**Hand-over note: visit to the marine station**

The station surveys algal blooms along its coast, and crewed boat days cost too much. It wants an unmanned sailing boat, 2 m long, that follows waypoints by itself for months and sends its data home. It would take 12 a year, for itself and its partner stations.

**What it must do**
- Sail at 1 to 3 knots, keep sailing in wind up to 15 m/s, and still make way in a calm.
- Right itself after any capsize, and stay afloat when flooded.
- Carry 4 kg of instruments. One is their fluorometer, 63 mm in diameter and 127 mm long, with its face in the water. They want to change it at the jetty with the boat afloat.
- Run on 12.8 V at a mean of 5 W, for 200 hours without sun. It must recharge within 12 hours from the 24 V supply on their jetty.
- Resist salt water, to IP67.

**What it must fit**
- Their launching cradle has 0.40 m between its posts. The harbour leaves 0.85 m of water at low tide.
- Two people carry it, so 38 kg without instruments.
- It travels in a van with 2.4 m of load length.

**Who looks after it**
The station has hand tools and a drill press. Its staff want to change sails, sheets and batteries themselves.

**Our side**
The boat should cost us no more than 12,000 euros without the customer's instruments, and its tooling must pay for itself within the first year's 12 boats. We are a small plastics and light-metal workshop. We have no laminating room, and two fitters do all the assembly.

---

## What the wind and sea ask of a 2 m boat

At 15 m/s the wind's pressure is 0.5 × 1.225 × 15² = 138 Pa. With a force coefficient of 1.3, a mainsail of 0.30 m² takes 54 N and a jib of 0.26 m² takes 47 N.

The 200 hours without sun need 5 × 200 = 1,000 Wh. One 12.8 V, 50 Ah pack gives 640 Wh, which lasts 128 hours. Two give 1,280 Wh, or 256 hours. They weigh 9.6 kg and shape the middle of the hull.

## Layout

| Question | Chosen | Weighed against it |
|---|---|---|
| Hull | Ballasted monohull, 350 mm wide | A catamaran is also stable upside down, and 0.40 m leaves no useful beam |
| Shells | Two, vacuum-formed in ASA | Laminating needs a room we lack; a rotational mould is hard to repay over 12 boats |
| Sails | Boomed mainsail and jib | A rigid wing needs ribs, skin and a tail, and the station can't sew a patch on it |
| Sheet control | One winch for both sails | Two winches need a second gear motor, seal, spindle and encoder |
| Ballast | Cast iron | Lead takes about a third less volume, but adds fume control |

The cost aim decides the shells, the single winch and the iron.

## A deep keel instead of more weight

The bulb's sole lies 750 mm below the shells' parting. Half that depth would need about twice the ballast.

The fin is solid 6061. With the boat on its side, the 10.1 kg bulb weighs 99 N. At the 12.5 mm thick section, 527 mm from the bulb's centre, that gives 52 N m. The modulus there is about 0.079 × 282 × 12.5² = 3,480 mm³, so the bulb alone brings 15 MPa.

A tongue of 140 × 15 mm is drawn into the keel box by two M8 screws and bedded in resin, which takes up the play. Aluminium in contact with iron corrodes in salt water, so both are painted and the bulb carries a zinc anode.

The estimated righting arm is 136 mm at 90°, so the moment is 43 × 9.81 × 0.136 = 57 N m. Both sails sheeted hard in at 15 m/s would exceed it, so the boat must ease its sheets.

Closed-cell foam gives reserve buoyancy: 4.6, 10.0 and 6.2 litres poured in, and 4.3 litres as two planks under the aft hatch.

## Mast, boom and one winch

The mast is a 30 × 1.5 mm tube. A bonded sleeve outside and a liner inside stiffen its lower part. At the deck flange the sails' side force brings about 61 N m. The bare tube would see 61,000 / 912 = 67 MPa, three times that at a hole's edge; mast and sleeve together see 23 MPa.

The winch's rated 4 N m acts at 29.5 mm, the cord's radius on the drum. That is 136 N for both sheets, about 106 N of it for the mainsheet. The mainsail turns the boom with about 10 N m at 15 m/s.
- **Boom 25° out:** the sheet's lever is about 145 mm, so it needs 69 N.
- **Boom 6° out:** the lever is about 40 mm, so the winch can haul against only 4 N m at its rated torque.

The winch therefore can't haul the boom fully in at 15 m/s, and the boat couldn't stand up to it if it did. The worm locks itself, so holding takes no current. It can't give in a gybe either, so a polyurethane ring joins sheet and boom.

## Steering, and way in a calm

The spade rudder has 0.0368 m². At 3 knots it takes 45 N at full lift. This acts 32 mm behind the stock, or 63 mm when the blade stalls: 1.4 to 2.8 N m. The servo gives 3 N m rated and 6.5 N m at its peak, through tiller and horn of equal length. Surfing at 3 m/s brings 170 N and up to 10.7 N m stalled, so the helm must be kept small there. Stops stand at 40°, beyond the working 35°.

For calms we buy a flooded 12 V thruster of 36 N, driven at 0.25 N m. It needs no shaft seal. At 18 A it would empty the packs in 100 / 18 = 5.6 hours.

## Sun on the hatches, sea kept out

Cut solar cells of 20 and 15 W lie on two crowned aluminium hatches, so they take no deck of their own. The daily 120 Wh needs 3.4 hours of full sun.

Each gasket is squeezed from 5 to 3.3 mm. The hatch screws tighten on steel spacers that stand on metal rings, so no plastic is clamped.

The fluorometer stands in a well whose rim is 25 mm above the parting. That is only about 15 mm above the water, enough in a calm, so a loose collar, sealed by an O-ring on the well's head, carries the rim up to 100 mm. With the fore hatch off, the fluorometer draws out upwards through the collar while the water stays in the well. A fixed rim of that height would leave less than 30 mm at each end of the hatch's opening. With the fluorometer back in place and its lead unplugged, the collar lifts off, and a hand reaches the other instruments, the compass and the U-bolt's nuts.

## Pieces and how they are made

| Pieces | Material | Process and its demand |
|---|---|---|
| Hull bottom, deck | ASA, 2.5 mm | Vacuum-formed; sides lean 3° to leave the plug |
| Frames, floors, shelves | ABS, 4 and 6 mm | Laser-cut; tabs and notches replace jigs |
| Joint rails, seam straps, keel box | ABS | Milled |
| Doublers, pylon, rudder blade, winch cover | PA12 | Printed from powder; curved seats cost no tooling |
| Hatch covers and rings | 5052 | Laser-cut; aft and middle ones rolled |
| Keel fin; bulb | 6061; cast iron | Ball-milled; sand-cast, then machined |
| Mast, sleeve, liner, boom | 6061 | Sawn from tube and drilled |
| Winch spindle, rudder stock | 316 | Turned |
| Drum, boom collar, head ring, rudder bushes | Acetal | Turned or milled |
| Sails | Polyester cloth | Laser-cut, which seals the edges; sewn |

Motors, packs, solar laminates, sensors, modem, forestay and fairleads are bought.

## Leads, assembly and service

The box's leads for packs, charger, switch and thruster power run along the port side, its others to starboard. Split glands let a finished lead, plug included, into the electronics box. One eight-core lead serves the masthead and unplugs at the deck.

The fitters slot the frames, floors and rails together and bond this skeleton into the bottom shell. Rudder and thruster follow, then the deck, foam, keel, batteries and electronics. Hatches and rig come last.

For a change of mainsail, masthead, head ring and hound come off and the sail slides over the top. The jib is changed together with its forestay, as its luff is sewn round it. The sheets' knots lie under the winch cover. The batteries lift straight out through the middle hatch, but the mast stands through its cover. The rig, 4 flange screws, 4 jib-eye screws and 22 hatch screws come out first.

## Check against the brief

| Target | Verdict |
|---|---|
| 2 m long, 0.40 m cradle | Met: 2.0 m, 0.35 m |
| 0.85 m of water | Met: about 0.76 m with instruments |
| 38 kg | **Missed:** about 43 kg (keel 13.9, packs 9.6, hull and hatches 11.3, the rest 8.5) |
| 2.4 m van | Met: the mast with its sensor is 2.08 m, the hull 2.0 m |
| 4 kg of instruments | To be tested for trim |
| Fluorometer changed afloat | To be tested; the well's collar stands about 90 mm above the water, to keep ripples out |
| Waypoints for months, data sent home, 1 to 3 knots, way in a calm | To be tested |
| 15 m/s | **Missed** until the winch can stand a hard gybe; the rest is to be tested, with eased sheets |
| Self-righting, afloat when flooded | To be tested. By estimate it floats 7° down by the stern, or 27° if the electronics box fills |
| 12.8 V, 200 h at 5 W | Met by capacity: 256 h. The mean of 5 W is to be tested: the sensors and modem draw 4.7 W if always on, which leaves 0.3 W for controller, servo and winch, so the modem must sleep between messages |
| 12 h recharge | Met: 100 Ah at 10 A takes 10 h, or 10.4 h with the 5 W load running |
| IP67, salt water | To be tested at 1 m depth |
| Own service | Met with hand tools; the batteries are slow to reach |
| 12,000 euros, tooling repaid by 12 boats | Not costed: parts, tooling and the fitters' hours must be priced before release. Formed shells, sawn tube, laser-cut frames, iron and one winch serve it |

The extra mass comes from two packs and a metal keel, and the miss stays open: 43.3 − 38 = 5.3 kg must come out, or the station must agree to carry the boat in parts. It hasn't agreed to that yet. The handling instructions would then call for the rig to come down, as it does for the van, and for the packs to be lifted out, which leaves under 43.3 − 9.6 = 33.7 kg. A hard gybe may also load the winch for a moment with 7 to 9 N m by estimate, at or above the motor's 7 N m stall; this needs a test. The polyurethane ring must be made longer or softer until the peak stays below 7 N m, though the boom will then give more in gusts.

The new ring's length and hardness have to be worked out from its measured stretch and from trial gybes. The model that follows still has the ring of 27 × 5 mm in 85 Shore A, and this holds up its release.

design.py (build123d, millimetres) builds the pieces and their assembly, and ends with product, the parts list, where each made piece names the folder of its shop programs. Its other words: bodies: what moves as one, the first standing still; joins: how the copies of a body hold; joints: a tree, each at 0 in the pose drawn; holds_by: the pair that keeps a setting, or hand, or load; loops: pins that close a linkage; cables: drawn only; order: each copy with the way it comes from, and how far; show: about six seconds of the product at work; yearly: how many are made in a year; spec: the ratings, loads, sizes and flows of such a product; drives: what moves each axis; tools: tool points with their payload; balances: it walks, flies, swims or balances. Part 1 of 4:

FILE: design.py
"""Autonomous sailing drone, 2 m: ballasted monohull, boomed mainsail and jib, one sheet winch, spade rudder, thruster.

x runs from the stern to the stem, +y is port, and heights are from the parting of the two hull shells.
"""
import functools
import math
from bisect import bisect

from build123d import *


LENGTH, DRAFT, WALL, TUMBLE = 2000, 750, 2.5, 3
DECK_Z, CROWN_R, SHOULDER_R = 116, 420, 24
STATIONS = 64
# Half breadths
PLAN = [(0, 0), (10, 38), (50, 84), (150, 128), (300, 154), (600, 172), (850, 175), (1100, 170), (1390, 147), (1600, 115), (1800, 70), (1930, 35), (1985, 17), (LENGTH, 0)]
SHEER = [(0, 0), (10, 11), (50, 35), (150, 77), (230, 103), (295, DECK_Z), (1400, DECK_Z), (1600, 122), (1800, 129), (1905, 133), (1950, 123), (1975, 101), (1990, 68), (LENGTH, 0)]
KEEL = [(0, 0), (10, 8), (50, 23), (150, 45), (300, 65), (520, 84), (750, 101), (980, 110), (1340, 110), (1500, 104), (1700, 92), (1850, 79), (1940, 66), (1980, 49), (LENGTH, 0)]
CROWN = [(0, 300), (150, 340), (295, CROWN_R), (1400, CROWN_R), (1600, 330), (1800, 160), (1930, 52), (LENGTH, 22)]
FULLNESS = [(0, 2.1), (300, 2.3), (1300, 2.3), (1800, 2.0), (LENGTH, 2.0)]
BOND = 0.2  # glue line
AERIAL_X, PEDESTAL_D, PEDESTAL_Z, WHIP_TOP = 215, 54, 129, 1165
PEDESTAL_DRAFT, PEDESTAL_ROOT, COAMING_DRAFT = 5, 5, 45
ELBOW_X = 274
HANDLE_X, HANDLE_LEG, HANDLE_BEND, HANDLE_TURN = (40, 150), 13, 9, 72
U_BOLT_X, U_BOLT_SPAN, U_BOLT_HIGH, U_BOLT_BEND = 1735, 37, 44, 12
ROD_D, ROD_BELOW, ROD_THREAD = 6, 18, 13  # the threads end below the deck, so that each seal lies on a plain shank
FOOT_COLLAR = (15, 6.4, 2)
PAD_W, PAD_DROP, WASHER_T = 36, 8, 1.6  # backing pads under the deck
SEAL_T, SEAL_FREE = 1.6, 2  # sealing washers, fitted and free

# ---- Frames and trays
WEB, PLATE, FRAME_RIM = 4, 6, 22
STERN_FRAME_X, MAIN_FRAME_X, MAST_FRAME_X, BOW_FRAME_X = 247, 853, 1332, 1642
STERN_RIB_X, RIB_INSET, RIB_TOP = 360, 20, 76
AFT_BEARER_X, THRUSTER_BEARER_X, BOX_BEARER_X, BATTERY_BEARER_X, KEEL_BEARER_X = 470, 595, 725, 993, 1133
TAB, TAB_PLAY, TAB_Y, FLOOR_TAB_Y, RAIL_GROOVE = 20, 0.3, 45, 76, 2  # tabs, mortises and the rails' grooves locate the frames while they are glued
LIMBER_Y, LIMBER_D = 45, 20
SEAM_STRAP_STATIONS = 10
SEAM_STRAP_TIP = (7, 26)  # from each tip of the hull to the outside and the inside of the strap that carries the rails round it
FLOOR_Z = -56
RAIL_X, RAIL_HALF, RAIL_WIDE = (235, 1860), 8, 6
SHELF_Z = RAIL_HALF + PLATE
FORE_WAY = (-45, 35)  # where the fore bay's leads pass the mast bulkhead
PILOT_D = 2.4

# ---- Buoyancy: closed-cell foam that keeps the flooded boat afloat with its mast up
FOAM_X, FOAM_STATIONS = (55, 1945), 20
FORE_BAY_W, BOW_BAY = 128, (134, 92)  # kept clear for the payload, the leads, the compass and the U-bolt's nuts
PLANK, PLANK_X, PLANK_Y = (470, 85, 55), 565, 53

# ---- Hatches: aft and middle carry the solar cells. Outlines are (x, half width) at both ends and the middle
AFT_HATCH = ((305, 118), (578, 135), (850, 140))
MID_HATCH = ((856, 140), (1123, 134), (1390, 112))
COVER_T, GASKET_T, RING_T, RING_W = 2, 5, 6, 17
# The screws are tightened on spacers that pass through gasket and deck and stand on the rings, so no plastic is clamped
LIMITER, FLANGE_LIMITER, LIMITER_L, LIMITER_PLAY, GASKET_GRIP = (7, 4.3), (10, 6.4), 6, 0.2, 0.2
GASKET_SET = LIMITER_L - WALL - BOND
SCREW_INSET, SIDE_SCREWS, END_SCREW_Y = 8.5, 8, 64
MID_OPENING_END = 1200
COVER_R = CROWN_R + GASKET_SET + COVER_T
COVER_Z = DECK_Z + GASKET_SET + COVER_T
RING_R = CROWN_R - WALL - BOND
CELL_COLUMNS, CELL_GAP, CELL_T, CELL_BORDER, CELL_CENTRE = 15, 3, 1.2, 16, 6
AFT_LEAD, MID_LEAD, SOLAR_HOLE = (817, 45), (920, 20), 6  # each solar lead leaves under a cell, and is potted in its cover
STIFFENER = (14, 6)
FORE_X, FORE_Z, FORE_TILT = 1496, 124, 1.5
FORE_PLATE, FORE_CORNER, FORE_OPENING = (190, 130, 3), 18, (144, 92)
FORE_SCREWS = [side + 2 * SCREW_INSET for side in FORE_OPENING]

# ---- Keel
FIN_NOSE_X, FIN_ROOT, FIN_TIP, FIN_SWEEP = 1330, 300, 170, 35
FIN_ROOT_Z, FIN_TIP_Z, FOIL_EDGE = -111, -693, 1.2
FIN_LINES = [(FIN_ROOT_Z, 19.5), (-190, 12.5), (-630, 9.5), (FIN_TIP_Z, 16)]  # height and thickness; the foil swells toward tongue and tenon
TONGUE_X, TONGUE_T, TONGUE_TOP, TONGUE_R = (1160, 1300), 15, -50, 7
TENON, TENON_T, TENON_L, TENON_PLAY, TENON_END = (18, 98), 12, 25, 0.3, 10  # its ends are measured from the tip's nose
KEEL_BOLT_X, KEEL_THREAD, KEEL_WASHER, KEEL_KEY_HOLE = (1175, 1290), (21, 25), (24, 8.4, 2), 16
BOLT_GLAND = (14.2, 1.5)  # recess in which each keel bolt's washer squeezes a 10 x 2 O-ring, wherever the bolt stands in its hole
RESIN_HOLE, RESIN_X = 6, (1154, 1307)  # fill hole and vent, over the two ends of the slot
KEEL_BOX_X, KEEL_BOX_W, KEEL_BOX_Z, KEEL_BOX_BEVEL, KEEL_SLOT_END, KEEL_BED = (1135, 1330), 50, (-107.1, -30), 7, 12, 1.5
BULB_L, BULB_W, BULB_H, BULB_NOSE, BULB_SEAT = 440, 104, 66, 70, 24
BULB_LINES = [(0, 0), (7, 0.37), (36, 0.77), (98, 0.98), (150, 1), (230, 0.95), (320, 0.72), (395, 0.39), (431, 0.16), (BULB_L, 0)]
BULB_BOLTS, BULB_BOLT_SEAT, BULB_THREAD = (28, 88), 35, (18, 22)
ANODE_X, ANODE, ANODE_GRIP = 270, (36, 14), 8  # behind the bulb's nose
FIN_TIP_X = FIN_NOSE_X - (FIN_ROOT_Z - FIN_TIP_Z) * math.tan(math.radians(FIN_SWEEP))

# ---- Steering
RUDDER_X, STOCK_D, STOCK_Z = 300, 14, (-147, 45)
BLADE_TOP, BLADE_SPAN, BLADE_ROOT, BLADE_TIP, BLADE_NOSE, BLADE_SWEEP = -71.3, 300, 145, 100, 45, 18
BLADE_THICK, BLADE_PIN, BLADE_PINS_Z = (0.2, 0.11), (4, 20), (-115, -135)  # the pins lie low, where the stock is little bent
TUBE_D, TUBE_Z, BUSH_D, BUSH_L, BUSH_FLANGE = 30, (-69, 30), 22, 18, 2
TILLER_L, TILLER_W, TILLER_T, TILLER_HUB, TILLER_BORE = 35, 10, 10, 28, 14.05
STOCK_FLAT, STOCK_NOTCH, TILLER_SCREW = 5.5, 8, (6, 8)
TILLER_Z = TUBE_Z[1] + BUSH_FLANGE
LINK_L, BALL_W = 100, 7
SERVO_X = RUDDER_X + LINK_L
SERVO_CASE, SERVO_OFFSET, SERVO_HOLES = (66, 30, 57), 18, (75, 17)
HELM, HARD_OVER, POST_R, POST_D, POST_H = 35, 40, 38, 25, 25
RUDDER_DOUBLER = ((45, -55), (21, -40))  # radius and height of its rim and of its boss
AIS_AT = (456, -66)

# ---- Thruster
THRUSTER_X, PYLON_Z, THRUSTER_DROP, THRUSTER_HOLES = 560, -108, 53, 19
PYLON_L, PYLON_W, PYLON_BOLT, PYLON_GRIP = 180, 40, 70, 9.5
BACKING_W, BACKING_Z, BACKING_BOSS_Z, INSERT, INSERT_UP, GLAND_INSERT = 30, -68, -58, (8, 12), 3.2, (16, 10)

# ---- Sheet winch; heights from the crown of the middle hatch
WINCH_X, WINCH_D, WINCH_H = 1062, 140, 42
WINCH_BASE_D, WINCH_BASE_T, WINCH_BOLT, HOUSING_SCREW = 132, 9, 50, 22
HOUSING_D, HOUSING_Z, HOUSING_NECK, HOUSING_NOSE = 60, (-24, 3, 21), 32, (28, 11)
BEARING_Z, SEAL_Z, SPINDLE_D, SPINDLE_TOP, DRUM_PIN_Z, DRUM_SEAT_Z = (-7, 7), 14, 12, 36, 24.5, 31
BEARING_W, BEARING_JOURNAL, BEARING_SEAT, BEARING_GAP = 5, 12.01, 21.03, 0.5  # 6801: pressed on 12 m5, slid into 21 F7 and bonded
SPINDLE_SHOULDER = 14.4  # shoulder and spacer touch the inner rings only
DRUM_D, DRUM_FLANGE_D, DRUM_Z, DRUM_HUB_Z, GROOVE_W, GROOVE_Z = 56, 130, (14, 36), 22, 7, (20, 30)
DRUM_PIN, DRUM_SLOT, DRUM_RECESS, KNOT_R, KNOT_POCKET, SHEET_HOLE = (5, 32), (40, 5.1), (30, 50), 21.5, 9, 3.5
NECK_GROOVE = (29.3, 4.6, 7.3)  # root and both walls, for the 29 x 2 O-ring
MOTOR_HOLES, MOTOR_SCREW_SINK, GEARBOX_H, ENCODER_HOLES = (40, 28), 17, 34, 30
COVER_SCREW_Z, COVER_SCREW_TURNS = 5, (90, 200, 340)
SHEET_D, EYE_HIGH, PORT_Y = 3, 16, (-19, 38)
MAIN_EYE, GUIDE_EYE, JIB_EYE = (890, 0), (1290, 62), (1326, 0)
EYE_FOOT, EYE_HOLES = (30, 14, 4), 18
EYE_BACKING, EYE_BACKING_X = (14, 10), (875, 1022)
SWITCH_AT, VENT_AT, MAST_LEAD_AT = (1150, 0), (1160, 80), (1183, -72)
CHARGE_AT = (1120, 62)
PANEL_HOLE, PANEL_FLATS, PANEL_PLAY = 12.3, 10.6, 0.3  # switch and sockets have two flats on their shanks, in holes to suit; their nuts take thread lock

MAST_X, MAST_D, MAST_WALL, MAST_HEEL, MAST_TOP = 1255, 30, 1.5, -38, 1895  # masthead
FOOT_D, FOOT_WALL, FOOT_LEAD = 35, 2.4, 1
LINER_D, LINER_WALL, LINER_Z = 26.7, 2.85, (230, 860)  # 27 x 3 tube ground to slide in, and bonded inside the mast where the foot ends
SOCKET_D, SOCKET_BORE, SOCKET_PILOT, FOOT_GROOVE = 42, 35.4, 4, (38.3, 7, 9.8)  # root and both walls of the groove for the 35 x 2 O-ring
FLANGE_D, FLANGE_T, FLANGE_NECK, FLANGE_H, FLANGE_SCREW, PEG_Z = 114, 8, 48, 26, 31, 18
LEAD_EXIT_Z, LEAD_HOLE, PEG_HOLE, DRAIN_HOLE = 292, 8, 5.5, 4
COLLAR_D, COLLAR_Z, COLLAR_H, GOOSE_PIN, GOOSE_TONGUE, COLLAR_LUG = 52, 310, 26, 42, 10, 24
COLLAR_BORE, HOUND_BORE, GOOSE_HOLE, STAY_HOLE = MAST_D + 0.4, MAST_D + 0.3, 5.2, 4.2
STOP_RING = (40, 9)
BOOM_OUT, BOOM_RISE, BOOM_SWING = 25, 1.3, 83
BOOM_D, BOOM_WALL, BOOM_FROM, BOOM_TO, BOOM_END = 20, 1.5, 34, 652, 38  # from the gooseneck pin
TACK_STROP, SHEET_STROP, OUTHAUL_BAND, END_BAND = 62, 202, 580, 644
STROP_TILT, STROP_REACH, CORD_D = 35, 39, 4
SHACKLE_L, SHACKLE_D = 45, 5  # elastic ring at the mainsheet's end, its section
SADDLE, SADDLE_ARCH, SADDLE_HOLES = (30, 8, 1.2), (7, 4.5), 21  # eye strap over the mainsheet's strop
STAY_RAKE, STAY_D, STAY_EYE, HOUND_PIN, HOUND_D, HOUND_H, HOUND_LUG = 15.4, 2.5, 40, 32, 44, 14, 14
BECKET, LUFF_TAKE_UP, LASHING_D = (20, 6), 8, 2  # the stay's second eye below its bolt, and the room at the jib's head to stretch its luff
HEAD_RING, HEAD_EYES, HEAD_EYE_HOLE, HEAD_CORD = (44, 12), (27, 4.5), 4.5, 3
MASTHEAD_SCREW_Z, MASTHEAD_BORE = -12, 16
MASTHEAD_FLANGE, MASTHEAD_NECK, BRANCH_Z = (50, 6), (34, 20), 13  # diameter and top of each, and the height of the modem's lead
ARM_L, ARM_W, ARM_T, ARM_SCREW_R = 115, 24, 3, 20.5
JIB_OUT, JIB_SWING = 26, 70

# ---- Sails, as (girth from the luff's axis, height). Each is a camber radius, the middle of its lap, and its middle girth
CLOTH, TAPE_W, LAP, EYELET_D, EYELET_HOLE = 0.5, 18, 16, 13, 12.6
MAIN, JIB = (520, 36, 330), (480, 16, 180)
MAIN_TACK, MAIN_HEAD = (28, 346), (28, 1725)
MAIN_LEECH = [(626, 354), (505, 508), (416, 614), (329, 721), (249, 828), (179, 936), (127, 1043), (94, 1150), (76, 1256), (61, 1468), (54, 1725)]
MAIN_CLEW_EYE, MAIN_TACK_EYE, MAIN_SEAM = (592, 368), (122, 362), ((45, 888), (181, 946))
JIB_TACK, JIB_HEAD, JIB_ROUND = (8, 88), (8, 1582), (200, 120)
JIB_LEECH = [(345, 162), (255, 499), (182, 792), (147, 948), (115, 1106), (87, 1264), (68, 1370), (34, 1582)]
JIB_CLEW_EYE = (322, 174)
LUFF_EYELET, LUFF_EYELET_HOLE, LUFF_EYE_IN = 7, 6.8, 14  # through the three plies of the luff's lap
MAIN_HEAD_EYE = (MAIN[1], MAIN_HEAD[1] - LUFF_EYE_IN)
JIB_LUFF_EYES = [(JIB[1], JIB_TACK[1] + LUFF_EYE_IN), (JIB[1], JIB_HEAD[1] - LUFF_EYE_IN)]

# ---- Payload and electrics
WELL_D, WELL_BORE, WELL_Z, WELL_LIP, WELL_SCREW_R = 80, 63.3, (-105, 25), 3, 36
WELL_HEAD, WELL_RELIEF, SEALING_L, WELL_DOUBLER = 84, 65, 34, ((56, -91), (45, -80))
WELL_GROOVE = (80.4, 16.5, 20.5)  # root and both walls, for the 80 x 3 O-ring
WELL_COLLAR = (89, 85.2, 100)  # outside, bore and top of the loose collar that keeps ripples out while the sensor is changed
SENSOR_RINGS, SENSOR_CAP_T, SENSOR_CAP_HOLE, LIFT_EYES = (12, 26), 2, 22, [(0, -24), (0, 24)]
GNSS_AT, GNSS_D = (1672, 0, 99), 54
MODEM, MODEM_HOLES = (64, 56, 22), 40
# Each pack holds four 50 Ah prismatic cells of 148 x 39 x 97 under its protection board, and lifts straight out through the middle hatch
BATTERY, BATTERY_X, BATTERY_Y, CHOCK, CHOCK_TAB = (305, 84, 125), 1040, 68.5, (70, 10), 40
BATTERY_PLUG, BATTERY_PLUG_UP = (18, 12), 96
STRAP_X, STRAP_W, STRAP_T = (950, 1100), 25, 1.2
BOX_X, BOX, BOX_WALL, BOX_EARS, LID_SCREWS = 699, (240, 160, 80), 4, (252, 120), (226, 146)
BOARD, BOARD_Y, BOARD_UP, BOARD_HOLES = (208, 70, 1.6), 38, 11, (98, 29)
SOCKET_Y, GLAND_UP, POWER_GLAND, SIGNAL_GLAND = 48, (61, 43), 20, 16
POWER_PORTS = dict(zip(("thruster", "switch", "battery 1", "battery 2", "charger"), (-78, -38, 10, 44, 78)))
SIGNAL_PORTS = {name: 21 * (k - 4.5) for k, name in enumerate(("throttle", "servo", "ais", "modem", "gnss", "fluorometer", "weather", "winch", "encoder", "leak"))}
LINK_PORT = (-60, 14)
ESC_AT, ESC, CHARGER_AT, CHARGER = (518, 0), (42, 76, 18), (BATTERY_X, 0), (44, 120, 26)
PROBE_AT = (MAIN_FRAME_X + WEB / 2, 0, -92)

UP = (Align.CENTER, Align.CENTER, Align.MIN)
DOWN = (Align.CENTER, Align.CENTER, Align.MAX)
FLIP = Rot(180, 0, 0)


def sin(degrees):
    return math.sin(math.radians(degrees))


def cos(degrees):
    return math.cos(math.radians(degrees))


def tan(degrees):
    return math.tan(math.radians(degrees))


# ======================================================================== Hull lines

def faired(table, x):
    """A batten through a table of offsets that never overshoots them, and rounds both ends."""
    angle = lambda v: math.acos(1 - 2 * min(max(v / table[-1][0], 0), 1))
    us, ys = [angle(row[0]) for row in table], [row[1] for row in table]
    steps = [b - a for a, b in zip(us, us[1:])]
    rates = [(b - a) / h for a, b, h in zip(ys, ys[1:], steps)]
    inner = [3 * (g + h) / ((2 * h + g) / p + (h + 2 * g) / q) if p * q > 0 else 0 for p, q, g, h in zip(rates, rates[1:], steps, steps[1:])]
    slopes = [rates[0], *inner, rates[-1]]
    k = min(bisect(us, angle(x)), len(steps)) - 1
    t, h = (angle(x) - us[k]) / steps[k], steps[k]
    return (1 + 2 * t) * (1 - t) ** 2 * ys[k] + t * (1 - t) ** 2 * h * slopes[k] + t * t * (3 - 2 * t) * ys[k + 1] + t * t * (t - 1) * h * slopes[k + 1]


def offset_at(table, x, inset=0):
    """The table's line at x, moved inward square to itself."""
    return min(faired(table, x + inset * sin(a)) - inset * cos(a) for a in (range(-90, 91, 2) if inset else [0]))


def deck_section(x, inset=0, skirt=0):
    """Topside, shoulder and crown at station x; a skirt carries the sides on past the parting."""
    half, high, crown = offset_at(PLAN, x, inset), offset_at(SHEER, x, inset), faired(CROWN, x) - inset
    r = ((SHOULDER_R - inset) ** -4 + (0.8 * (half - high * tan(TUMBLE))) ** -4 + (0.5 * high) ** -4) ** -0.25
    below, above = max(0, high - crown), high
    for _ in range(40):
        z = (below + above) / 2
        y = half - z * tan(TUMBLE) - r / cos(TUMBLE)
        below, above = (z, above) if math.hypot(y, z - high + crown) < crown - r else (below, z)
    top = math.degrees(math.atan2(z - high + crown, y))
    side = [(half + skirt * tan(TUMBLE), -skirt), *((y + r * cos(a), z + r * sin(a)) for a in (TUMBLE, (TUMBLE + top) / 2, top))]
    port, starboard = [[(x, way * p, q) for p, q in side] for way in (1, -1)]
    return Wire([Edge.make_line(*port[:2]), Edge.make_three_point_arc(*port[1:]), Edge.make_three_point_arc(port[3], (x, 0, high), starboard[3]),
                 Edge.make_three_point_arc(*starboard[:0:-1]), Edge.make_line(*starboard[1::-1]), Edge.make_line(starboard[0], port[0])])


def bottom_section(x, inset=0, skirt=0):
    """The round bilge at station x."""
    half, depth, full = offset_at(PLAN, x, inset), offset_at(KEEL, x, inset), faired(FULLNESS, x)
    points = []
    for a in (k * 180 / 16 for k in range(17)):
        reach = (abs(cos(a)) ** full + abs(sin(a)) ** full) ** (-1 / full)
        down = depth * sin(a) * reach
        points.append((x, (half - down * tan(TUMBLE)) * cos(a) * reach, -down))
    ways = [Vector(0, -tan(TUMBLE), way) * depth * math.pi / 16 for way in (-1, 1)]
    rim = [points[-1], *((x, way * (half + skirt * tan(TUMBLE)), skirt) for way in (-1, 1) if skirt), points[0]]
    return Wire([Edge.make_spline(points, ways, parameters=list(range(17)), scale=False), *(Edge.make_line(p, q) for p, q in zip(rim, rim[1:]))])


def whole_section(x, inset):
    """Deck and bottom together at station x."""
    return Wire([edge for section in (deck_section, bottom_section) for edge in section(x, inset).edges() if edge.bounding_box().size.Z > 0.01])


def spaced(start, end, count):
    """Stations that close up toward both ends."""
    return [start + (end - start) * (1 - cos(180 * (k + 0.6) / (count + 0.2))) / 2 for k in range(count)]


@functools.cache
def hull_body(section, inset=0, skirt=0):
    return Solid.make_loft([section(x, inset, skirt) for x in spaced(inset, LENGTH - inset, STATIONS)])


def hull_shell(section, skirt=0):
    """The outer and the inner loft, closed by the flat rim between them."""
    skins, rims = [], []
    for inset in (0, WALL):
        faces = hull_body(section, inset, skirt).faces()
        flat = min(faces, key=lambda face: face.bounding_box(optimal=False).size.Z)
        skins += [face for face in faces if not face.is_same(flat)]
        rims.append(flat.outer_wire())
    return Solid(Shell([*skins, Face(rims[0], rims[1:])]))


def inner_half(x, z):
    """Half the room across the hull at station x and height z, less the glue line."""
    half = offset_at(PLAN, x, WALL + BOND) - abs(z) * tan(TUMBLE)
    if z >= 0:
        return half
    full = faired(FULLNESS, x)
    return half * (1 - (-z / offset_at(KEEL, x, WALL + BOND)) ** full) ** (1 / full)


def on_crown(x, y, lift=0):
    """Square to the hatches' crown, lifted off the covers' top."""
    return Pos(x, 0, DECK_Z - CROWN_R) * Rot(-math.degrees(math.asin(y / COVER_R)), 0, 0) * Pos(0, 0, COVER_R + lift)


def on_sheer(aft, fore):
    """Midway on the chord between two stations of the deck's centreline, and that chord's length."""
    low, high = faired(SHEER, aft), faired(SHEER, fore)
    return Pos((aft + fore) / 2, 0, (low + high) / 2) * Rot(0, -math.degrees(math.atan2(high - low, fore - aft)), 0), math.hypot(high - low, fore - aft)


def corners(width, depth):
    return [(sx * width / 2, sy * depth / 2) for sx in (-1, 1) for sy in (-1, 1)]


def hatch_half(hatch, x):
    return sum(w * math.prod((x - u) / (v - u) for u, _ in hatch if u != v) for v, w in hatch)


def hatch_columns(hatch):
    first, last = hatch[0][0] + SCREW_INSET, hatch[2][0] - SCREW_INSET
    return [first + (last - first) * k / (SIDE_SCREWS - 1) for k in range(SIDE_SCREWS)]


def hatch_screws(hatch):
    xs = hatch_columns(hatch)
    return [(x, way * (hatch_half(hatch, x) - SCREW_INSET)) for x in xs for way in (-1, 1)] + [(x, y) for x in (xs[0], xs[-1]) for y in (-END_SCREW_Y, 0, END_SCREW_Y)]


def camber_point(sail, girth):
    """Where a girth of the sail lies in its own frame, and the cloth's heading there."""
    radius, lap, _ = sail
    turn = math.degrees((girth - lap) / radius)
    return lap + radius * sin(turn), radius * (1 - cos(turn)), turn


def on_sail(sail, girth, height):
    """Square to the cloth, with z to leeward."""
    x, y, turn = camber_point(sail, girth)
    return Pos(x, y, height) * Rot(0, 0, turn) * Rot(90, 0, 0)


def chord_angle(sail, girth):
    x, y, _ = camber_point(sail, girth)
    return math.degrees(math.atan2(y, x))


# ======================================================================== Places

HANDLE_AT, HANDLE_SPAN = on_sheer(*HANDLE_X)
U_BOLT_AT, _ = on_sheer(U_BOLT_X - U_BOLT_SPAN / 2, U_BOLT_X + U_BOLT_SPAN / 2)
ELBOW_AT, _ = on_sheer(ELBOW_X - 6, ELBOW_X + 6)
HANDLE_FEET = [HANDLE_AT * Pos(way * HANDLE_SPAN / 2, 0, 0) for way in (-1, 1)]
U_BOLT_FEET = [U_BOLT_AT * Pos(way * U_BOLT_SPAN / 2, 0, 0) for way in (-1, 1)]
FOOT_SEATS = [on_sheer(foot.position.X - 3, foot.position.X + 3)[0] for foot in HANDLE_FEET + U_BOLT_FEET]
AERIAL_AT = Pos(AERIAL_X, 0, PEDESTAL_Z)
FORE_AT = Pos(FORE_X, 0, FORE_Z) * Rot(0, -FORE_TILT, 0)
FORE_HOLES = [(i * FORE_SCREWS[0] / 6, j * FORE_SCREWS[1] / 2) for i in (-3, -1, 1, 3) for j in (-1, 0, 1) if j or abs(i) == 3]
HATCH_SCREWS = hatch_screws(AFT_HATCH) + hatch_screws(MID_HATCH)
STIFFENER_X = hatch_columns(AFT_HATCH)[1:-1]
FLANGE_HOLES = [(MAST_X + x, y) for x, y in corners(2 * FLANGE_SCREW, 2 * FLANGE_SCREW)]
WINCH_BOLTS = [(way * WINCH_BOLT, 0) for way in (-1, 1)]
HOUSING_SCREWS = [(HOUSING_SCREW * cos(a), HOUSING_SCREW * sin(a)) for a in range(0, 360, 90)]
DRUM_KNOTS = [(way * KNOT_R, 0) for way in (-1, 1)]
SHEET_HOLES = [Pos(way * DRUM_D / 2, 0, z - 1) * Rot(0, 90 * way, 0) for way, z in zip((-1, 1), GROOVE_Z)]
COVER_SCREWS = [Rot(0, 0, a) * Pos(WINCH_D / 2, 0, COVER_SCREW_Z) * Rot(0, 90, 0) for a in COVER_SCREW_TURNS]
WELL_SCREWS = [(WELL_SCREW_R * cos(a), WELL_SCREW_R * sin(a)) for a in range(0, 360, 120)]
PYLON_BOLTS = [(THRUSTER_X + way * PYLON_BOLT, 0) for way in (-1, 1)]
PYLON_FEET = [Pos(x, y, -round(faired(KEEL, x), 1)) for x, y in PYLON_BOLTS]
POST_TURN = HARD_OVER + math.degrees(math.asin((TILLER_W + POST_D) / 2 / POST_R))
POSTS = [(RUDDER_X + way * POST_R * sin(POST_TURN), POST_R * cos(POST_TURN)) for way in (-1, 1)]
SERVO_SCREWS = [(SERVO_X + SERVO_OFFSET + x, y) for x, y in corners(*SERVO_HOLES)]
AIS_SCREWS = [(AIS_AT[0], AIS_AT[1] + way * 41) for way in (-1, 1)]
ESC_SCREWS = [(ESC_AT[0], way * (ESC[1] / 2 + 6)) for way in (-1, 1)]
CHARGER_SCREWS = [(CHARGER_AT[0] + way * (CHARGER[1] / 2 + 6), CHARGER_AT[1]) for way in (-1, 1)]
BOX_SCREWS = [(BOX_X + x, y) for x, y in corners(*BOX_EARS)]
BOARD_SCREWS = [(i * BOARD_HOLES[0], j * BOARD_HOLES[1]) for i in (-1, 0, 1) for j in (-1, 1)]
BOARD_TOP = FLOOR_Z + BOARD_UP + BOARD[2]
GLAND_ROWS = dict.fromkeys(POWER_PORTS, GLAND_UP[0]) | {name: GLAND_UP[k % 2] for k, name in enumerate(SIGNAL_PORTS)}
POWER_GLANDS, SIGNAL_GLANDS = [[Pos(x, way * BOX[1] / 2, GLAND_ROWS[name]) * Rot(-90 * way, 0, 0) for name, x in ports.items()] for way, ports in ((1, POWER_PORTS), (-1, SIGNAL_PORTS))]
CHOCKS = [(BATTERY_X + x, y) for x, y in corners(BATTERY[0] + PLATE + 1, 2 * BATTERY_Y)]
BULB_X = [FIN_TIP_X - x for x in BULB_BOLTS]
TENON_X = (FIN_TIP_X - TENON[1], FIN_TIP_X - TENON[0])
BULB_AT = Pos(FIN_TIP_X + BULB_NOSE, 0, FIN_TIP_Z - BULB_SEAT)
SOCKET_TOP = COVER_Z + SOCKET_PILOT - 0.5
SIDES = [Rot(-90 * way, 0, 0) for way in (1, -1)]
AFTWARD = Rot(0, -90, 0)

CROWN_AXIS = Plane((0, 0, DECK_Z - CROWN_R), x_dir=(0, 0, 1), z_dir=(1, 0, 0))
WINCH_AT = Pos(WINCH_X, 0, COVER_Z)
FLANGE_AT = Pos(MAST_X, 0, COVER_Z)
THRUSTER_AT = Pos(THRUSTER_X, 0, PYLON_Z - THRUSTER_DROP)
BOX_AT = Pos(BOX_X, 0, FLOOR_Z)
COLLAR_AT = Pos(MAST_X, 0, COLLAR_Z) * Rot(0, 0, 180 - BOOM_OUT)
GOOSE_AT = COLLAR_AT * Pos(GOOSE_PIN, 0, COLLAR_H / 2)
BOOM_AT = GOOSE_AT * Rot(0, 90 - BOOM_RISE, 0)
MAIN_AT = Pos(MAST_X, 0, 0) * Rot(0, 0, 180 - BOOM_OUT - chord_angle(MAIN, MAIN_CLEW_EYE[0]))
STAY_AT = Pos((U_BOLT_AT * Pos(U_BOLT_BEND - U_BOLT_SPAN / 2, 0, U_BOLT_HIGH - U_BOLT_BEND)).position) * Rot(0, -STAY_RAKE, 0)
STAY_L = (STAY_AT.position.X - MAST_X - HOUND_PIN) / sin(STAY_RAKE)
HOUND_Z = (STAY_AT * Pos(0, 0, STAY_L)).position.Z
JIB_AT = STAY_AT * Rot(0, 0, 180 - JIB_OUT - chord_angle(JIB, JIB_CLEW_EYE[0]))
EYELETS = [MAIN_AT * on_sail(MAIN, *MAIN_CLEW_EYE), MAIN_AT * on_sail(MAIN, *MAIN_TACK_EYE), JIB_AT * on_sail(JIB, *JIB_CLEW_EYE)]
LUFF_EYELETS = [MAIN_AT * on_sail(MAIN, *MAIN_HEAD_EYE), *(JIB_AT * on_sail(JIB, *at) for at in JIB_LUFF_EYES)]
HEAD_RING_Z = HOUND_Z + HOUND_H / 2
CLEW_ON_BOOM = (BOOM_AT.inverse() * EYELETS[0]).position
STROPS = [BOOM_AT * Pos(0, 0, at) * Rot(0, 0, roll) * Rot(0, -STROP_TILT, 0) for at, roll in ((TACK_STROP, 225), (SHEET_STROP, 0))]
SHACKLE_AT = STROPS[1] * Pos(STROP_REACH, 0, 0) * Rot(90, 0, 0)
SADDLE_Z = SHEET_STROP - (BOOM_D + CORD_D) / 2 * tan(STROP_TILT)
SADDLE_AT = BOOM_AT * Pos(-BOOM_D / 2, 0, SADDLE_Z) * AFTWARD
BOOM_HOLES = [(PILOT_D, SADDLE_Z + way * SADDLE_HOLES / 2, AFTWARD) for way in (-1, 1)]
EYES = [on_crown(*at) * Rot(0, 0, turn) for at, turn in ((MAIN_EYE, 0), (GUIDE_EYE, -25), (JIB_EYE, -55))]
EYE_SCREWS = [eye * Pos(way * EYE_HOLES / 2, 0, 0) for eye in EYES for way in (-1, 1)]
MAIN_EYE_HOLES, JIB_EYE_HOLES = [[(at.position.X, at.position.Y) for at in some] for some in (EYE_SCREWS[:2], EYE_SCREWS[2:])]
BACKING_THREADS = [*((x, 4) for x, _ in MAIN_EYE_HOLES), (WINCH_X - WINCH_BOLT, 5)]
MASTHEAD_AT = Pos(MAST_X, 0, MAST_TOP)
ARM_SCREWS = [(ARM_SCREW_R * cos(a), ARM_SCREW_R * sin(a)) for a in range(0, 360, 120)]
MODEM_SCREWS = [(way * MODEM_HOLES / 2 - ARM_L, 0) for way in (-1, 1)]


# ======================================================================== Shared features

def turned(*profile):
    """A solid of revolution about z from (radius, z) corners."""
    with BuildPart() as body:
        with BuildSketch(Plane.XZ):
            Polygon(*profile, align=None)
        revolve(axis=Axis.Z)
    return body.part


def tube(outside, bore, length):
    with BuildPart() as body:
        Cylinder(outside / 2, length, align=UP)
        Cylinder(bore / 2, length, align=UP, mode=Mode.SUBTRACT)
    return body.part


def drills(d, places, depth=40):
    """Plain holes through thin work, one along the z of each place."""
    return [place * Solid.make_cylinder(d / 2, depth, Plane.XY.offset(-depth / 2)) for place in places]


def blind(d, depth):
    """A drilled hole down from z = 0, with the drill's point."""
    return turned((0, 1), (d / 2, 1), (d / 2, -depth), (0, -depth - 0.3 * d))


def tapped(d, pitch_depth, drilled):
    """A blind thread down from z = 0, over the rest of its core hole."""
    core = {3: 2.5, 4: 3.3, 5: 4.2, 6: 5, 8: 6.8}[d]
    return turned((0, 1), (d / 2, 1), (d / 2, -pitch_depth), (core / 2, -pitch_depth), (core / 2, -drilled), (0, -drilled - 0.3 * core))


def crown_drum(radius, axis_z=DECK_Z - CROWN_R):
    return Solid.make_cylinder(radius, 2 * LENGTH, Plane((-LENGTH / 2, 0, axis_z), x_dir=(0, 0, -1), z_dir=(1, 0, 0)))


def rolled(outline, radius, thickness):
    """A plate of that plan, rolled to the deck's crown; radius is its underside."""
    skin = crown_drum(radius).faces().filter_by(GeomType.CYLINDER)[0]
    face = (skin & Solid.extrude(outline.face(), (0, 0, 2 * DECK_Z))).faces()[0]
    return Solid.thicken(face, thickness if face.normal_at().Z > 0 else -thickness)


def hatch_outline(hatch, inset=0, radius=12, end=None):
    aft, fore = hatch[0][0] + inset, end or hatch[2][0] - inset
    port = [(x, hatch_half(hatch, x) - inset) for x in (aft, (aft + fore) / 2, fore)]
    starboard = [(x, -y) for x, y in port]
    with BuildSketch() as outline:
        with BuildLine():
            ThreePointArc(*starboard)
            Line(starboard[2], port[2])
            ThreePointArc(*port[::-1])
            Line(port[0], starboard[0])
        make_face()
        fillet(outline.vertices(), radius)
    return outline.sketch


def aft_opening():
    return hatch_outline(AFT_HATCH, RING_W)


def mid_opening():
    return hatch_outline(MID_HATCH, RING_W, end=MID_OPENING_END)


def foil(nose, chord, ratio, z):
    """A symmetric four-digit section with a blunt trailing edge, its nose toward +x."""
    side = [(nose - chord * s, foil_half(chord, ratio, s)) for s in ((1 - cos(k * 180 / 24)) / 2 for k in range(25))]
    points = [(x, y, z) for x, y in side[::-1]] + [(x, -y, z) for x, y in side[1:]]
    return Wire([Edge.make_spline(points, parameters=list(range(len(points)))), Edge.make_line(points[-1], points[0])])


def foil_half(chord, ratio, s):
    return 5 * ratio * chord * (0.2969 * math.sqrt(s) - 0.126 * s - 0.3516 * s ** 2 + 0.2843 * s ** 3 - 0.1036 * s ** 4) + s * FOIL_EDGE / 2


# ======================================================================== Hull shells

def deck_pads(inset=0):
    """The aerial's pedestal and the fore hatch's coaming, both drafted."""
    with BuildPart() as pedestal:
        with BuildSketch(Plane(AERIAL_AT).offset(-inset)):
            Circle(PEDESTAL_D / 2 - inset * tan(45 - PEDESTAL_DRAFT / 2))
        extrude(amount=-50, taper=-PEDESTAL_DRAFT)
        fillet(pedestal.edges().sort_by(Axis.Z)[-1], 6.5 - inset)
    with BuildPart() as coaming:
        with BuildSketch(Plane.XY.offset(-inset)):
            rim = 2 - inset * tan(45 - COAMING_DRAFT / 2)
            RectangleRounded(FORE_PLATE[0] + 2 * rim, FORE_PLATE[1] + 2 * rim, FORE_CORNER + rim)
        extrude(amount=-24, taper=-COAMING_DRAFT)
        fillet(coaming.edges().group_by(Axis.Z)[-1], 7 - inset)
    return [pedestal.part, FORE_AT * coaming.part]


def pedestal_roots(shape):
    """The edges where the pedestal leaves the deck, from the lowest up."""
    near = lambda edge: all(math.hypot(p.X - AERIAL_X, p.Y) < PEDESTAL_D for p in edge.positions([0, 0.5, 1]))
    return shape.edges().filter_by(GeomType.BSPLINE).filter_by(near).sort_by(Axis.Z)


def deck_openings():
    with BuildSketch() as openings:
        add([aft_opening(), mid_opening()])
        with Locations((FORE_X, 0)):
            RectangleRounded(*FORE_OPENING, 12)
        with Locations((MAST_X, 0)):
            Circle(SOCKET_D / 2 + BOND)
    return openings.sketch


def deck_holes():
    """Diameter and places of each kind of drilled hole."""
    on_deck = lambda points: [on_crown(*at, DECK_Z - COVER_Z) for at in points]
    return {LIMITER[0] + LIMITER_PLAY: on_deck(HATCH_SCREWS + JIB_EYE_HOLES) + [FORE_AT * Pos(at) for at in FORE_HOLES], FLANGE_LIMITER[0] + LIMITER_PLAY: on_deck(FLANGE_HOLES),
            6.6: HANDLE_FEET + U_BOLT_FEET, 12.5: [AERIAL_AT, ELBOW_AT], KEEL_KEY_HOLE: on_deck([(KEEL_BOLT_X[1], 0)])}


def make_deck():
    with BuildPart() as deck:
        add(hull_shell(deck_section, -0.8 * BOND))
        add([pad - hull_body(deck_section, WALL / 2) for pad in deck_pads()])
        add(deck_pads(WALL), mode=Mode.SUBTRACT)
        inside, outside = pedestal_roots(deck.part)
        fillet(outside, PEDESTAL_ROOT)
        fillet(inside, PEDESTAL_ROOT + WALL)
        extrude(deck_openings(), amount=2 * DECK_Z, dir=(0, 0, 1), mode=Mode.SUBTRACT)
        add([hole for d, places in deck_holes().items() for hole in drills(d, places, 14)], mode=Mode.SUBTRACT)
    return deck.part


def keel_slot():
    with BuildSketch() as slot:
        with Locations((sum(TONGUE_X) / 2, 0)):
            RectangleRounded(TONGUE_X[1] - TONGUE_X[0] + 2 * KEEL_SLOT_END, TONGUE_T + 2 * KEEL_BED, 6.5)
    return slot.sketch


def bottom_openings():
    with BuildSketch() as openings:
        with Locations((sum(TONGUE_X) / 2, 0)):
            RectangleRounded(TONGUE_X[1] - TONGUE_X[0] + 2 * KEEL_SLOT_END + 1, TONGUE_T + 2 * KEEL_BED + 1, 7)
        with Locations((FORE_X, 0)):
            Circle(WELL_D / 2 + BOND)
        with Locations((RUDDER_X, 0)):
            Circle(TUBE_D / 2 + BOND)
    return openings.sketch


BOTTOM_HOLES = [(x, 5.5) for x, _ in PYLON_BOLTS] + [(THRUSTER_X, 7)]


def make_bottom():
    with BuildPart() as bottom:
        add(hull_shell(bottom_section))
        extrude(bottom_openings(), amount=2 * DECK_Z, dir=(0, 0, -1), mode=Mode.SUBTRACT)
        add([hole for x, d in BOTTOM_HOLES for hole in drills(d, [Pos(x, 0, -faired(KEEL, x))])], mode=Mode.SUBTRACT)
    return bottom.part


# ======================================================================== Frames and trays

RAIL_FRAMES = (STERN_FRAME_X, STERN_RIB_X, MAIN_FRAME_X, MAST_FRAME_X, BOW_FRAME_X)


def make_joint_rail():
    """Backs the shells' seam from inside, and spaces the frames by its grooves; turned over, it fits the other side."""
    xs = [RAIL_X[0] + (RAIL_X[1] - RAIL_X[0]) * k / 30 for k in range(31)]
    outer, inner = [[(x, inner_half(x, -RAIL_HALF) + out) for x in xs] for out in (0.9 * BOND, -RAIL_WIDE)]
    with BuildPart() as rail:
        with BuildSketch():
            with BuildLine():
                Spline(*outer)
                Line(outer[-1], inner[-1])
                Spline(*inner[::-1])
                Line(inner[0], outer[0])
            make_face()
        extrude(amount=RAIL_HALF, both=True)
        with Locations(*[(x, 0, RAIL_HALF) for x in RAIL_FRAMES]):
            Box(WEB + TAB_PLAY, 400, 2 * RAIL_GROOVE, mode=Mode.SUBTRACT)
    return rail.part


def seam_strap(tip, end):
    """Laps both shells from the rails' ends round a tip of the hull."""
    nose, throat = (tip + math.copysign(size, end - tip) for size in SEAM_STRAP_TIP)
    xs = [end + (2 * throat - tip - end) * k / 6 for k in range(7)]
    port = [(x, inner_half(x, -RAIL_HALF) - RAIL_WIDE) for x in xs]
    with BuildPart() as strap:
        add(Solid.make_loft([whole_section(nose + (end - nose) * (k / SEAM_STRAP_STATIONS) ** 2, WALL + BOND) for k in range(SEAM_STRAP_STATIONS + 1)]))
        Box(3 * LENGTH, 400, 2 * RAIL_HALF, mode=Mode.INTERSECT)
        with BuildSketch():
            with BuildLine():
                edge = Spline(*port, (throat, 0), *[(x, -y) for x, y in port[::-1]])
                Line(edge @ 1, edge @ 0)
            make_face()
        extrude(amount=RAIL_HALF, both=True, mode=Mode.SUBTRACT)
    return strap.part


def make_stern_strap():
    return seam_strap(0, RAIL_X[0] - BOND / 2)


def make_stem_strap():
    return seam_strap(LENGTH, RAIL_X[1] + BOND / 2)


def doubler(x, bore, rim, boss):
    """Bonded to the skin round a tube that passes through it."""
    low = -offset_at(KEEL, x) - 10
    with BuildPart() as pad:
        add(Pos(x, 0, 0) * turned((bore / 2, low), (rim[0], low), rim, (boss[0], boss[1] - 6), boss, (bore / 2 + 1, boss[1]), (bore / 2, boss[1] - 1)))
        add(hull_body(bottom_section, WALL + BOND), mode=Mode.INTERSECT)
    return pad.part


def make_rudder_doubler():
    return doubler(RUDDER_X, TUBE_D + 1.5 * BOND, *RUDDER_DOUBLER)


def make_well_doubler():
    return doubler(FORE_X, WELL_D + 1.5 * BOND, *WELL_DOUBLER)


def frame_outline(x, inset=WALL + BOND / 2):
    """The hull's inside at the narrower face of a frame, as a sketch in (y, z)."""
    at = min((x - WEB / 2, x + WEB / 2), key=lambda v: faired(PLAN, v) * faired(KEEL, v))
    return Plane.YZ.offset(at).to_local_coords(Face(whole_section(at, inset)))


def frame(x, windows=(), top=None, tabs=(), limbers=(-LIMBER_Y, LIMBER_Y)):
    """A bulkhead whose notches hook into the rails' grooves, or a low bearer with tabs for its floor."""
    with BuildPart() as plate:
        with BuildSketch(Plane.YZ):
            add(frame_outline(x))
            rail = min(inner_half(x + way * WEB / 2, -RAIL_HALF) for way in (-1, 1)) - RAIL_WIDE - BOND
            with Locations(*[(way * (rail + 20), -way * RAIL_GROOVE / 2) for way in (-1, 1)]):
                Rectangle(40, 2 * (RAIL_HALF + BOND) - RAIL_GROOVE, mode=Mode.SUBTRACT)
            with Locations(*[(y, -offset_at(KEEL, x, WALL)) for y in limbers]):
                Circle(LIMBER_D / 2, mode=Mode.SUBTRACT)
            if top is not None:
                with Locations((0, top)):
                    Rectangle(400, 400, align=(Align.CENTER, Align.MIN), mode=Mode.SUBTRACT)
            for y in tabs:
                with Locations((y, top)):
                    Rectangle(TAB, PLATE, align=(Align.CENTER, Align.MIN))
            for window in windows:
                add(window, mode=Mode.SUBTRACT)
        extrude(amount=WEB / 2, both=True)
    return plate.part


def bearer(x, windows=()):
    return frame(x, windows, FLOOR_Z - PLATE, (-TAB_Y, TAB_Y))


def slots(points, wide, high):
    with BuildSketch() as cut:
        with Locations(*points):
            Rectangle(wide, high)
    return cut.sketch


def mortises(top, *ys):
    """In a bulkhead, for the tabs of a tray whose upper face is at top."""
    return slots([(y, top - PLATE / 2) for y in ys], TAB + TAB_PLAY, PLATE + TAB_PLAY)


def bearer_mortises(*xs):
    return slots([(x, way * TAB_Y) for x in xs for way in (-1, 1)], WEB + TAB_PLAY, TAB + TAB_PLAY)


def tray_tabs(x, *ys):
    """Through the bulkhead at x."""
    return slots([(x, y) for y in ys], WEB, TAB)


def window(y, z, wide, high, radius=15):
    with BuildSketch() as opening:
        with Locations((y, z)):
            RectangleRounded(wide, high, radius)
    return opening.sketch


def round_window(y, z, d):
    with BuildSketch() as opening:
        with Locations((y, z)):
            Circle(d / 2)
    return opening.sketch


def make_stern_bulkhead():
    return frame(STERN_FRAME_X, [window(0, 52, 170, 50, 20), window(0, -18, 130, 32), mortises(SHELF_Z, 0)])


def make_stern_rib():
    return frame(STERN_RIB_X, [frame_outline(STERN_RIB_X, RIB_INSET)], RIB_TOP)


def make_main_bulkhead():
    return frame(MAIN_FRAME_X, [window(0, 16, 2 * (faired(PLAN, MAIN_FRAME_X) - FRAME_RIM), 122, 42), mortises(FLOOR_Z, -FLOOR_TAB_Y, -TAB_Y, TAB_Y, FLOOR_TAB_Y)])


def make_mast_bulkhead():
    """Props the middle hatch ring ahead of the mast; a notch clears the jib eye's forward screw."""
    with BuildSketch() as ring_seat:
        with Locations((0, DECK_Z)):
            Rectangle(2 * hatch_half(MID_HATCH, MAST_FRAME_X) + 6, 80)
        with Locations((0, DECK_Z - CROWN_R)):
            Circle(RING_R - RING_T - BOND, mode=Mode.SUBTRACT)
    notch = round_window(JIB_EYE_HOLES[-1][1], DECK_Z - WALL - RING_T, 10)
    return frame(MAST_FRAME_X, [ring_seat.sketch, notch, *(window(way * 62, 12, 76, 86) for way in (-1, 1)), mortises(FLOOR_Z, -TAB_Y, TAB_Y)])


def make_bow_bulkhead():
    """A hand reaches the compass and the U-bolt's nuts through its window."""
    return frame(BOW_FRAME_X, [window(0, 54, 120, 60, 25), mortises(SHELF_Z, -TAB_Y, TAB_Y), mortises(GNSS_AT[2], 0)], limbers=[0])


def make_aft_bearer():
    return bearer(AFT_BEARER_X)


def make_thruster_bearer():
    return bearer(THRUSTER_BEARER_X, [slots([(0, BACKING_Z - 20)], BACKING_W + BOND, 40 + BOND)])


def make_box_bearer():
    return bearer(BOX_BEARER_X)


def make_battery_bearer():
    return bearer(BATTERY_BEARER_X)


def make_keel_bearer():
    return bearer(KEEL_BEARER_X)


def deck_plan(aft, fore, z):
    """A tray whose edges are bonded to the hull's skin at height z."""
    port = [(x, inner_half(x, z) + BOND / 2) for x in (aft + (fore - aft) * k / 6 for k in range(7))]
    starboard = [(x, -y) for x, y in port]
    with BuildSketch() as plan:
        with BuildLine():
            Spline(*starboard)
            Line(starboard[-1], port[-1])
            Spline(*port[::-1])
            Line(port[0], starboard[0])
        make_face()
    return plan.sketch

def make_aft_floor():
    with BuildPart() as floor:
        with BuildSketch():
            add([deck_plan(AFT_BEARER_X - 2.5 * WEB, MAIN_FRAME_X - WEB / 2, FLOOR_Z - PLATE), tray_tabs(MAIN_FRAME_X, -TAB_Y, TAB_Y)])
            add([window(660, 0, 110, 204), window(774, 0, 78, 204), bearer_mortises(AFT_BEARER_X, THRUSTER_BEARER_X, BOX_BEARER_X)], mode=Mode.SUBTRACT)
            add([window(522, way * 72, 76, 32) for way in (-1, 1)], mode=Mode.SUBTRACT)
            with Locations(PYLON_BOLTS[0], (THRUSTER_X, 0)):
                Circle(10.5, mode=Mode.SUBTRACT)
        extrude(amount=-PLATE)
        with Locations(*BOX_SCREWS, *ESC_SCREWS):
            Hole(PILOT_D / 2)
    return floor.part


def make_battery_floor():
    aft, fore = MAIN_FRAME_X + WEB / 2, MAST_FRAME_X - WEB / 2
    with BuildPart() as floor:
        with BuildSketch():
            add([deck_plan(aft, fore, FLOOR_Z - PLATE), tray_tabs(MAIN_FRAME_X, -FLOOR_TAB_Y, FLOOR_TAB_Y), tray_tabs(MAST_FRAME_X, -TAB_Y, TAB_Y)])
            with Locations((KEEL_BOX_X[0] - BOND / 2, 0)):
                Rectangle(fore, KEEL_BOX_W + BOND, align=(Align.MIN, Align.CENTER), mode=Mode.SUBTRACT)
            straps = [(x, way * BATTERY_Y + side * (BATTERY[1] / 2 + 3)) for x in STRAP_X for way in (-1, 1) for side in (-1, 1)]
            add([slots(straps, STRAP_W + 2, 6), slots(CHOCKS, PLATE + TAB_PLAY, CHOCK_TAB + TAB_PLAY), bearer_mortises(BATTERY_BEARER_X, KEEL_BEARER_X)], mode=Mode.SUBTRACT)
            add([window(x, way * y, long, wide) for x, y, long, wide in ((912, 72, 36, 76), (1041, 72, 76, 76), (1166, 78, 42, 64), (1264, 74, 104, 72)) for way in (-1, 1)], mode=Mode.SUBTRACT)
            add(window(896, 0, 66, 44), mode=Mode.SUBTRACT)
        extrude(amount=-PLATE)
        with Locations(*CHARGER_SCREWS):
            Hole(PILOT_D / 2)
    return floor.part


def make_battery_chock():
    """Stands by its tab in the floor."""
    with BuildPart() as chock:
        with BuildSketch(Plane.YZ):
            Rectangle(*CHOCK, align=(Align.CENTER, Align.MIN))
            Rectangle(CHOCK_TAB, PLATE, align=(Align.CENTER, Align.MAX))
        extrude(amount=PLATE / 2, both=True)
    return chock.part


SHELF_PILOTS = SERVO_SCREWS + AIS_SCREWS


def make_steering_shelf():
    with BuildPart() as shelf:
        with BuildSketch():
            add([deck_plan(430, 480, SHELF_Z), tray_tabs(STERN_FRAME_X, 0)])
            with Locations((STERN_FRAME_X + WEB / 2, 0)):
                Rectangle(200, 76, align=(Align.MIN, Align.CENTER))
            with Locations((SERVO_X + SERVO_OFFSET, 0)):
                Rectangle(SERVO_CASE[0] + 0.6, SERVO_CASE[1] + 0.6, mode=Mode.SUBTRACT)
            with Locations((RUDDER_X, 0)):
                Circle(TUBE_D / 2 + BOND, mode=Mode.SUBTRACT)
        extrude(amount=-PLATE)
        with Locations(*SHELF_PILOTS):
            Hole(PILOT_D / 2)
        with Locations(*POSTS):
            Hole(4.5 / 2)
    return shelf.part


FORE_SHELF_X = FORE_X - 56


def fore_shelf_windows(inset=0):
    return [window(FORE_X + x, y, long - 2 * inset, wide - 2 * inset) for x, y, long, wide in ((98, 0, 64, 140), (8, -80, 96, 46), (8, 80, 96, 46))]


def make_fore_shelf():
    with BuildPart() as shelf:
        with BuildSketch():
            add([deck_plan(FORE_SHELF_X, BOW_FRAME_X - WEB / 2, SHELF_Z), tray_tabs(BOW_FRAME_X, -TAB_Y, TAB_Y)])
            with Locations((FORE_X, 0)):
                Circle(WELL_D / 2 + BOND, mode=Mode.SUBTRACT)
            add(fore_shelf_windows(), mode=Mode.SUBTRACT)
        extrude(amount=-PLATE)
    return shelf.part


def make_compass_shelf():
    """Holds the GNSS compass close under the plastic foredeck, ahead of the metal hatches."""
    with BuildPart() as shelf:
        with BuildSketch():
            with Locations((BOW_FRAME_X + WEB / 2, 0)):
                Rectangle(GNSS_AT[0] - BOW_FRAME_X - WEB / 2, GNSS_D, align=(Align.MIN, Align.CENTER))
            with Locations(GNSS_AT[:2]):
                Circle(GNSS_D / 2)
            add(tray_tabs(BOW_FRAME_X, 0))
        extrude(amount=-PLATE)
    return shelf.part


# ======================================================================== Buoyancy

def foam_fill(aft, fore, *cores):
    """Poured through a bulkhead's window with the hull on end; it rises round the rails, and round sandbags where room is kept."""
    xs = [aft + (fore - aft) * k / FOAM_STATIONS for k in range(FOAM_STATIONS + 1)]
    port = [(x, inner_half(x, -RAIL_HALF) - RAIL_WIDE - 2 * BOND) for x in (aft - 1, *xs[1:-1], fore + 1)]
    with BuildPart() as foam:
        add(Solid.make_loft([whole_section(x, WALL + BOND) for x in xs]))
        with BuildSketch():
            Rectangle(2 * LENGTH, 400)
            Polygon(*[(x, -y) for x, y in port], *port[::-1], align=None, mode=Mode.SUBTRACT)
        extrude(amount=RAIL_HALF + BOND, both=True, mode=Mode.SUBTRACT)
        add(cores, mode=Mode.SUBTRACT)
    return foam.part


def make_stern_foam():
    with BuildPart() as handle:
        with BuildSketch(Plane.XY.offset(-PAD_DROP - BOND)):
            SlotOverall(HANDLE_SPAN + PAD_W + 1, PAD_W + 1)
        extrude(amount=3 * PAD_DROP)
        with Locations((HANDLE_SPAN / 2, 0)):
            Cylinder(ROD_D + 1, ROD_BELOW + 1, align=DOWN)
    return foam_fill(FOAM_X[0], STERN_FRAME_X - WEB / 2 - BOND, HANDLE_AT * handle.part)


def make_fore_foam():
    (rim, low), (boss, top) = WELL_DOUBLER
    well = turned((0, -DECK_Z), (rim + BOND, -DECK_Z), (rim + BOND, low + BOND), (boss + BOND, top - 6 + BOND), (boss + BOND, top + BOND), (WELL_D / 2 + BOND, top + BOND),
                  (WELL_D / 2 + BOND, DECK_Z), (0, DECK_Z))
    with BuildPart() as cores:
        with BuildSketch(Plane.XY.offset(RAIL_HALF - BOND)):
            with Locations((FORE_SHELF_X - BOND, 0)):
                Rectangle(400, 400, align=(Align.MIN, Align.CENTER))
            add(fore_shelf_windows(BOND), mode=Mode.SUBTRACT)
        extrude(amount=PLATE + 2 * BOND)
        with Locations((FORE_X, 0, SHELF_Z)):
            Box(400, FORE_BAY_W, 2 * DECK_Z, align=UP)
        with Locations((MID_HATCH[2][0] + 1, 0, 85)):
            Box(100, 400, DECK_Z, align=(Align.MAX, Align.CENTER, Align.MIN))
    return foam_fill(MAST_FRAME_X + WEB / 2 + BOND, BOW_FRAME_X - WEB / 2 - BOND, cores.part, Pos(FORE_X, 0, 0) * well)


def make_bow_foam():
    with BuildPart() as bay:
        with Locations((BOW_FRAME_X, 0, 40)):
            Box(*BOW_BAY, DECK_Z, align=(Align.MIN, Align.CENTER, Align.MIN))
    return foam_fill(BOW_FRAME_X + WEB / 2 + BOND, FOAM_X[1], bay.part)


def make_foam_plank():
    """Stuck under the aft cover beside its stiffener, so that it lifts out with it; its origin is on the cover's top."""
    long, wide, high = PLANK
    with BuildPart() as plank:
        with Locations((0, 0, -COVER_T)):
            Box(long, wide, high, align=DOWN)
        add(crown_drum(COVER_R - COVER_T - BOND, -COVER_R), mode=Mode.INTERSECT)
    return plank.part


# ======================================================================== Hatches

def crown_drills(d, points):
    return drills(d, [on_crown(*at) for at in points])


def make_aft_cover():
    with BuildPart() as cover:
        add(rolled(hatch_outline(AFT_HATCH), COVER_R - COVER_T, COVER_T))
        add(crown_drills(4.5, hatch_screws(AFT_HATCH) + [(x, 0) for x in STIFFENER_X]) + crown_drills(SOLAR_HOLE, [AFT_LEAD]), mode=Mode.SUBTRACT)
    return cover.part


def double_d(d, flats):
    """A round with two flats along x."""
    with BuildSketch() as outline:
        Circle(d / 2)
        Rectangle(2 * d, flats, mode=Mode.INTERSECT)
    return outline.sketch


def make_mid_cover():
    holes = {4.5: hatch_screws(MID_HATCH) + MAIN_EYE_HOLES + JIB_EYE_HOLES, 5.5: [(WINCH_X + x, y) for x, y in WINCH_BOLTS], SOLAR_HOLE: [MID_LEAD], 6.6: FLANGE_HOLES,
             12.5: [VENT_AT], SOCKET_D + 2: [(MAST_X, 0)], HOUSING_D + 1: [(WINCH_X, 0)]}
    keyed = double_d(PANEL_HOLE, PANEL_FLATS + PANEL_PLAY)
    with BuildPart() as cover:
        add(rolled(hatch_outline(MID_HATCH), COVER_R - COVER_T, COVER_T))
        add([hole for d, points in holes.items() for hole in crown_drills(d, points)], mode=Mode.SUBTRACT)
        for at in (SWITCH_AT, MAST_LEAD_AT, CHARGE_AT):
            extrude(on_crown(*at) * keyed, amount=2 * COVER_T, both=True, mode=Mode.SUBTRACT)
    return cover.part


def mid_windows():
    """The middle hatch's opening, and reliefs between the fittings round the mast."""
    return [mid_opening(), window(1290, -76, 140, 44), window(1243, 78, 56, 50)]


def gasket(hatch, opening, holes):
    """Closed-cell EPDM, drawn at its free thickness; the cover squeezes it by a third, with a force too small to bow it."""
    with BuildPart() as seal:
        add(rolled(hatch_outline(hatch, 0.5) - opening, CROWN_R - (GASKET_T - GASKET_SET) / 2, GASKET_T))
        add([hole for d, points in holes.items() for hole in crown_drills(d, points)], mode=Mode.SUBTRACT)
    return seal.part


def make_aft_gasket():
    return gasket(AFT_HATCH, aft_opening(), {LIMITER[0] - GASKET_GRIP: hatch_screws(AFT_HATCH)})


def make_mid_gasket():
    holes = {LIMITER[0] - GASKET_GRIP: hatch_screws(MID_HATCH) + JIB_EYE_HOLES, FLANGE_LIMITER[0] - GASKET_GRIP: FLANGE_HOLES, SOCKET_D + 2: [(MAST_X, 0)]}
    return gasket(MID_HATCH, mid_windows(), holes)


def make_aft_ring():
    """Bonded under the deck with an elastic adhesive, and tapped for the cover's screws"""
    with BuildPart() as ring:
        add(rolled(hatch_outline(AFT_HATCH) - aft_opening(), RING_R - RING_T, RING_T))
        add(crown_drills(4, hatch_screws(AFT_HATCH)), mode=Mode.SUBTRACT)
    return ring.part
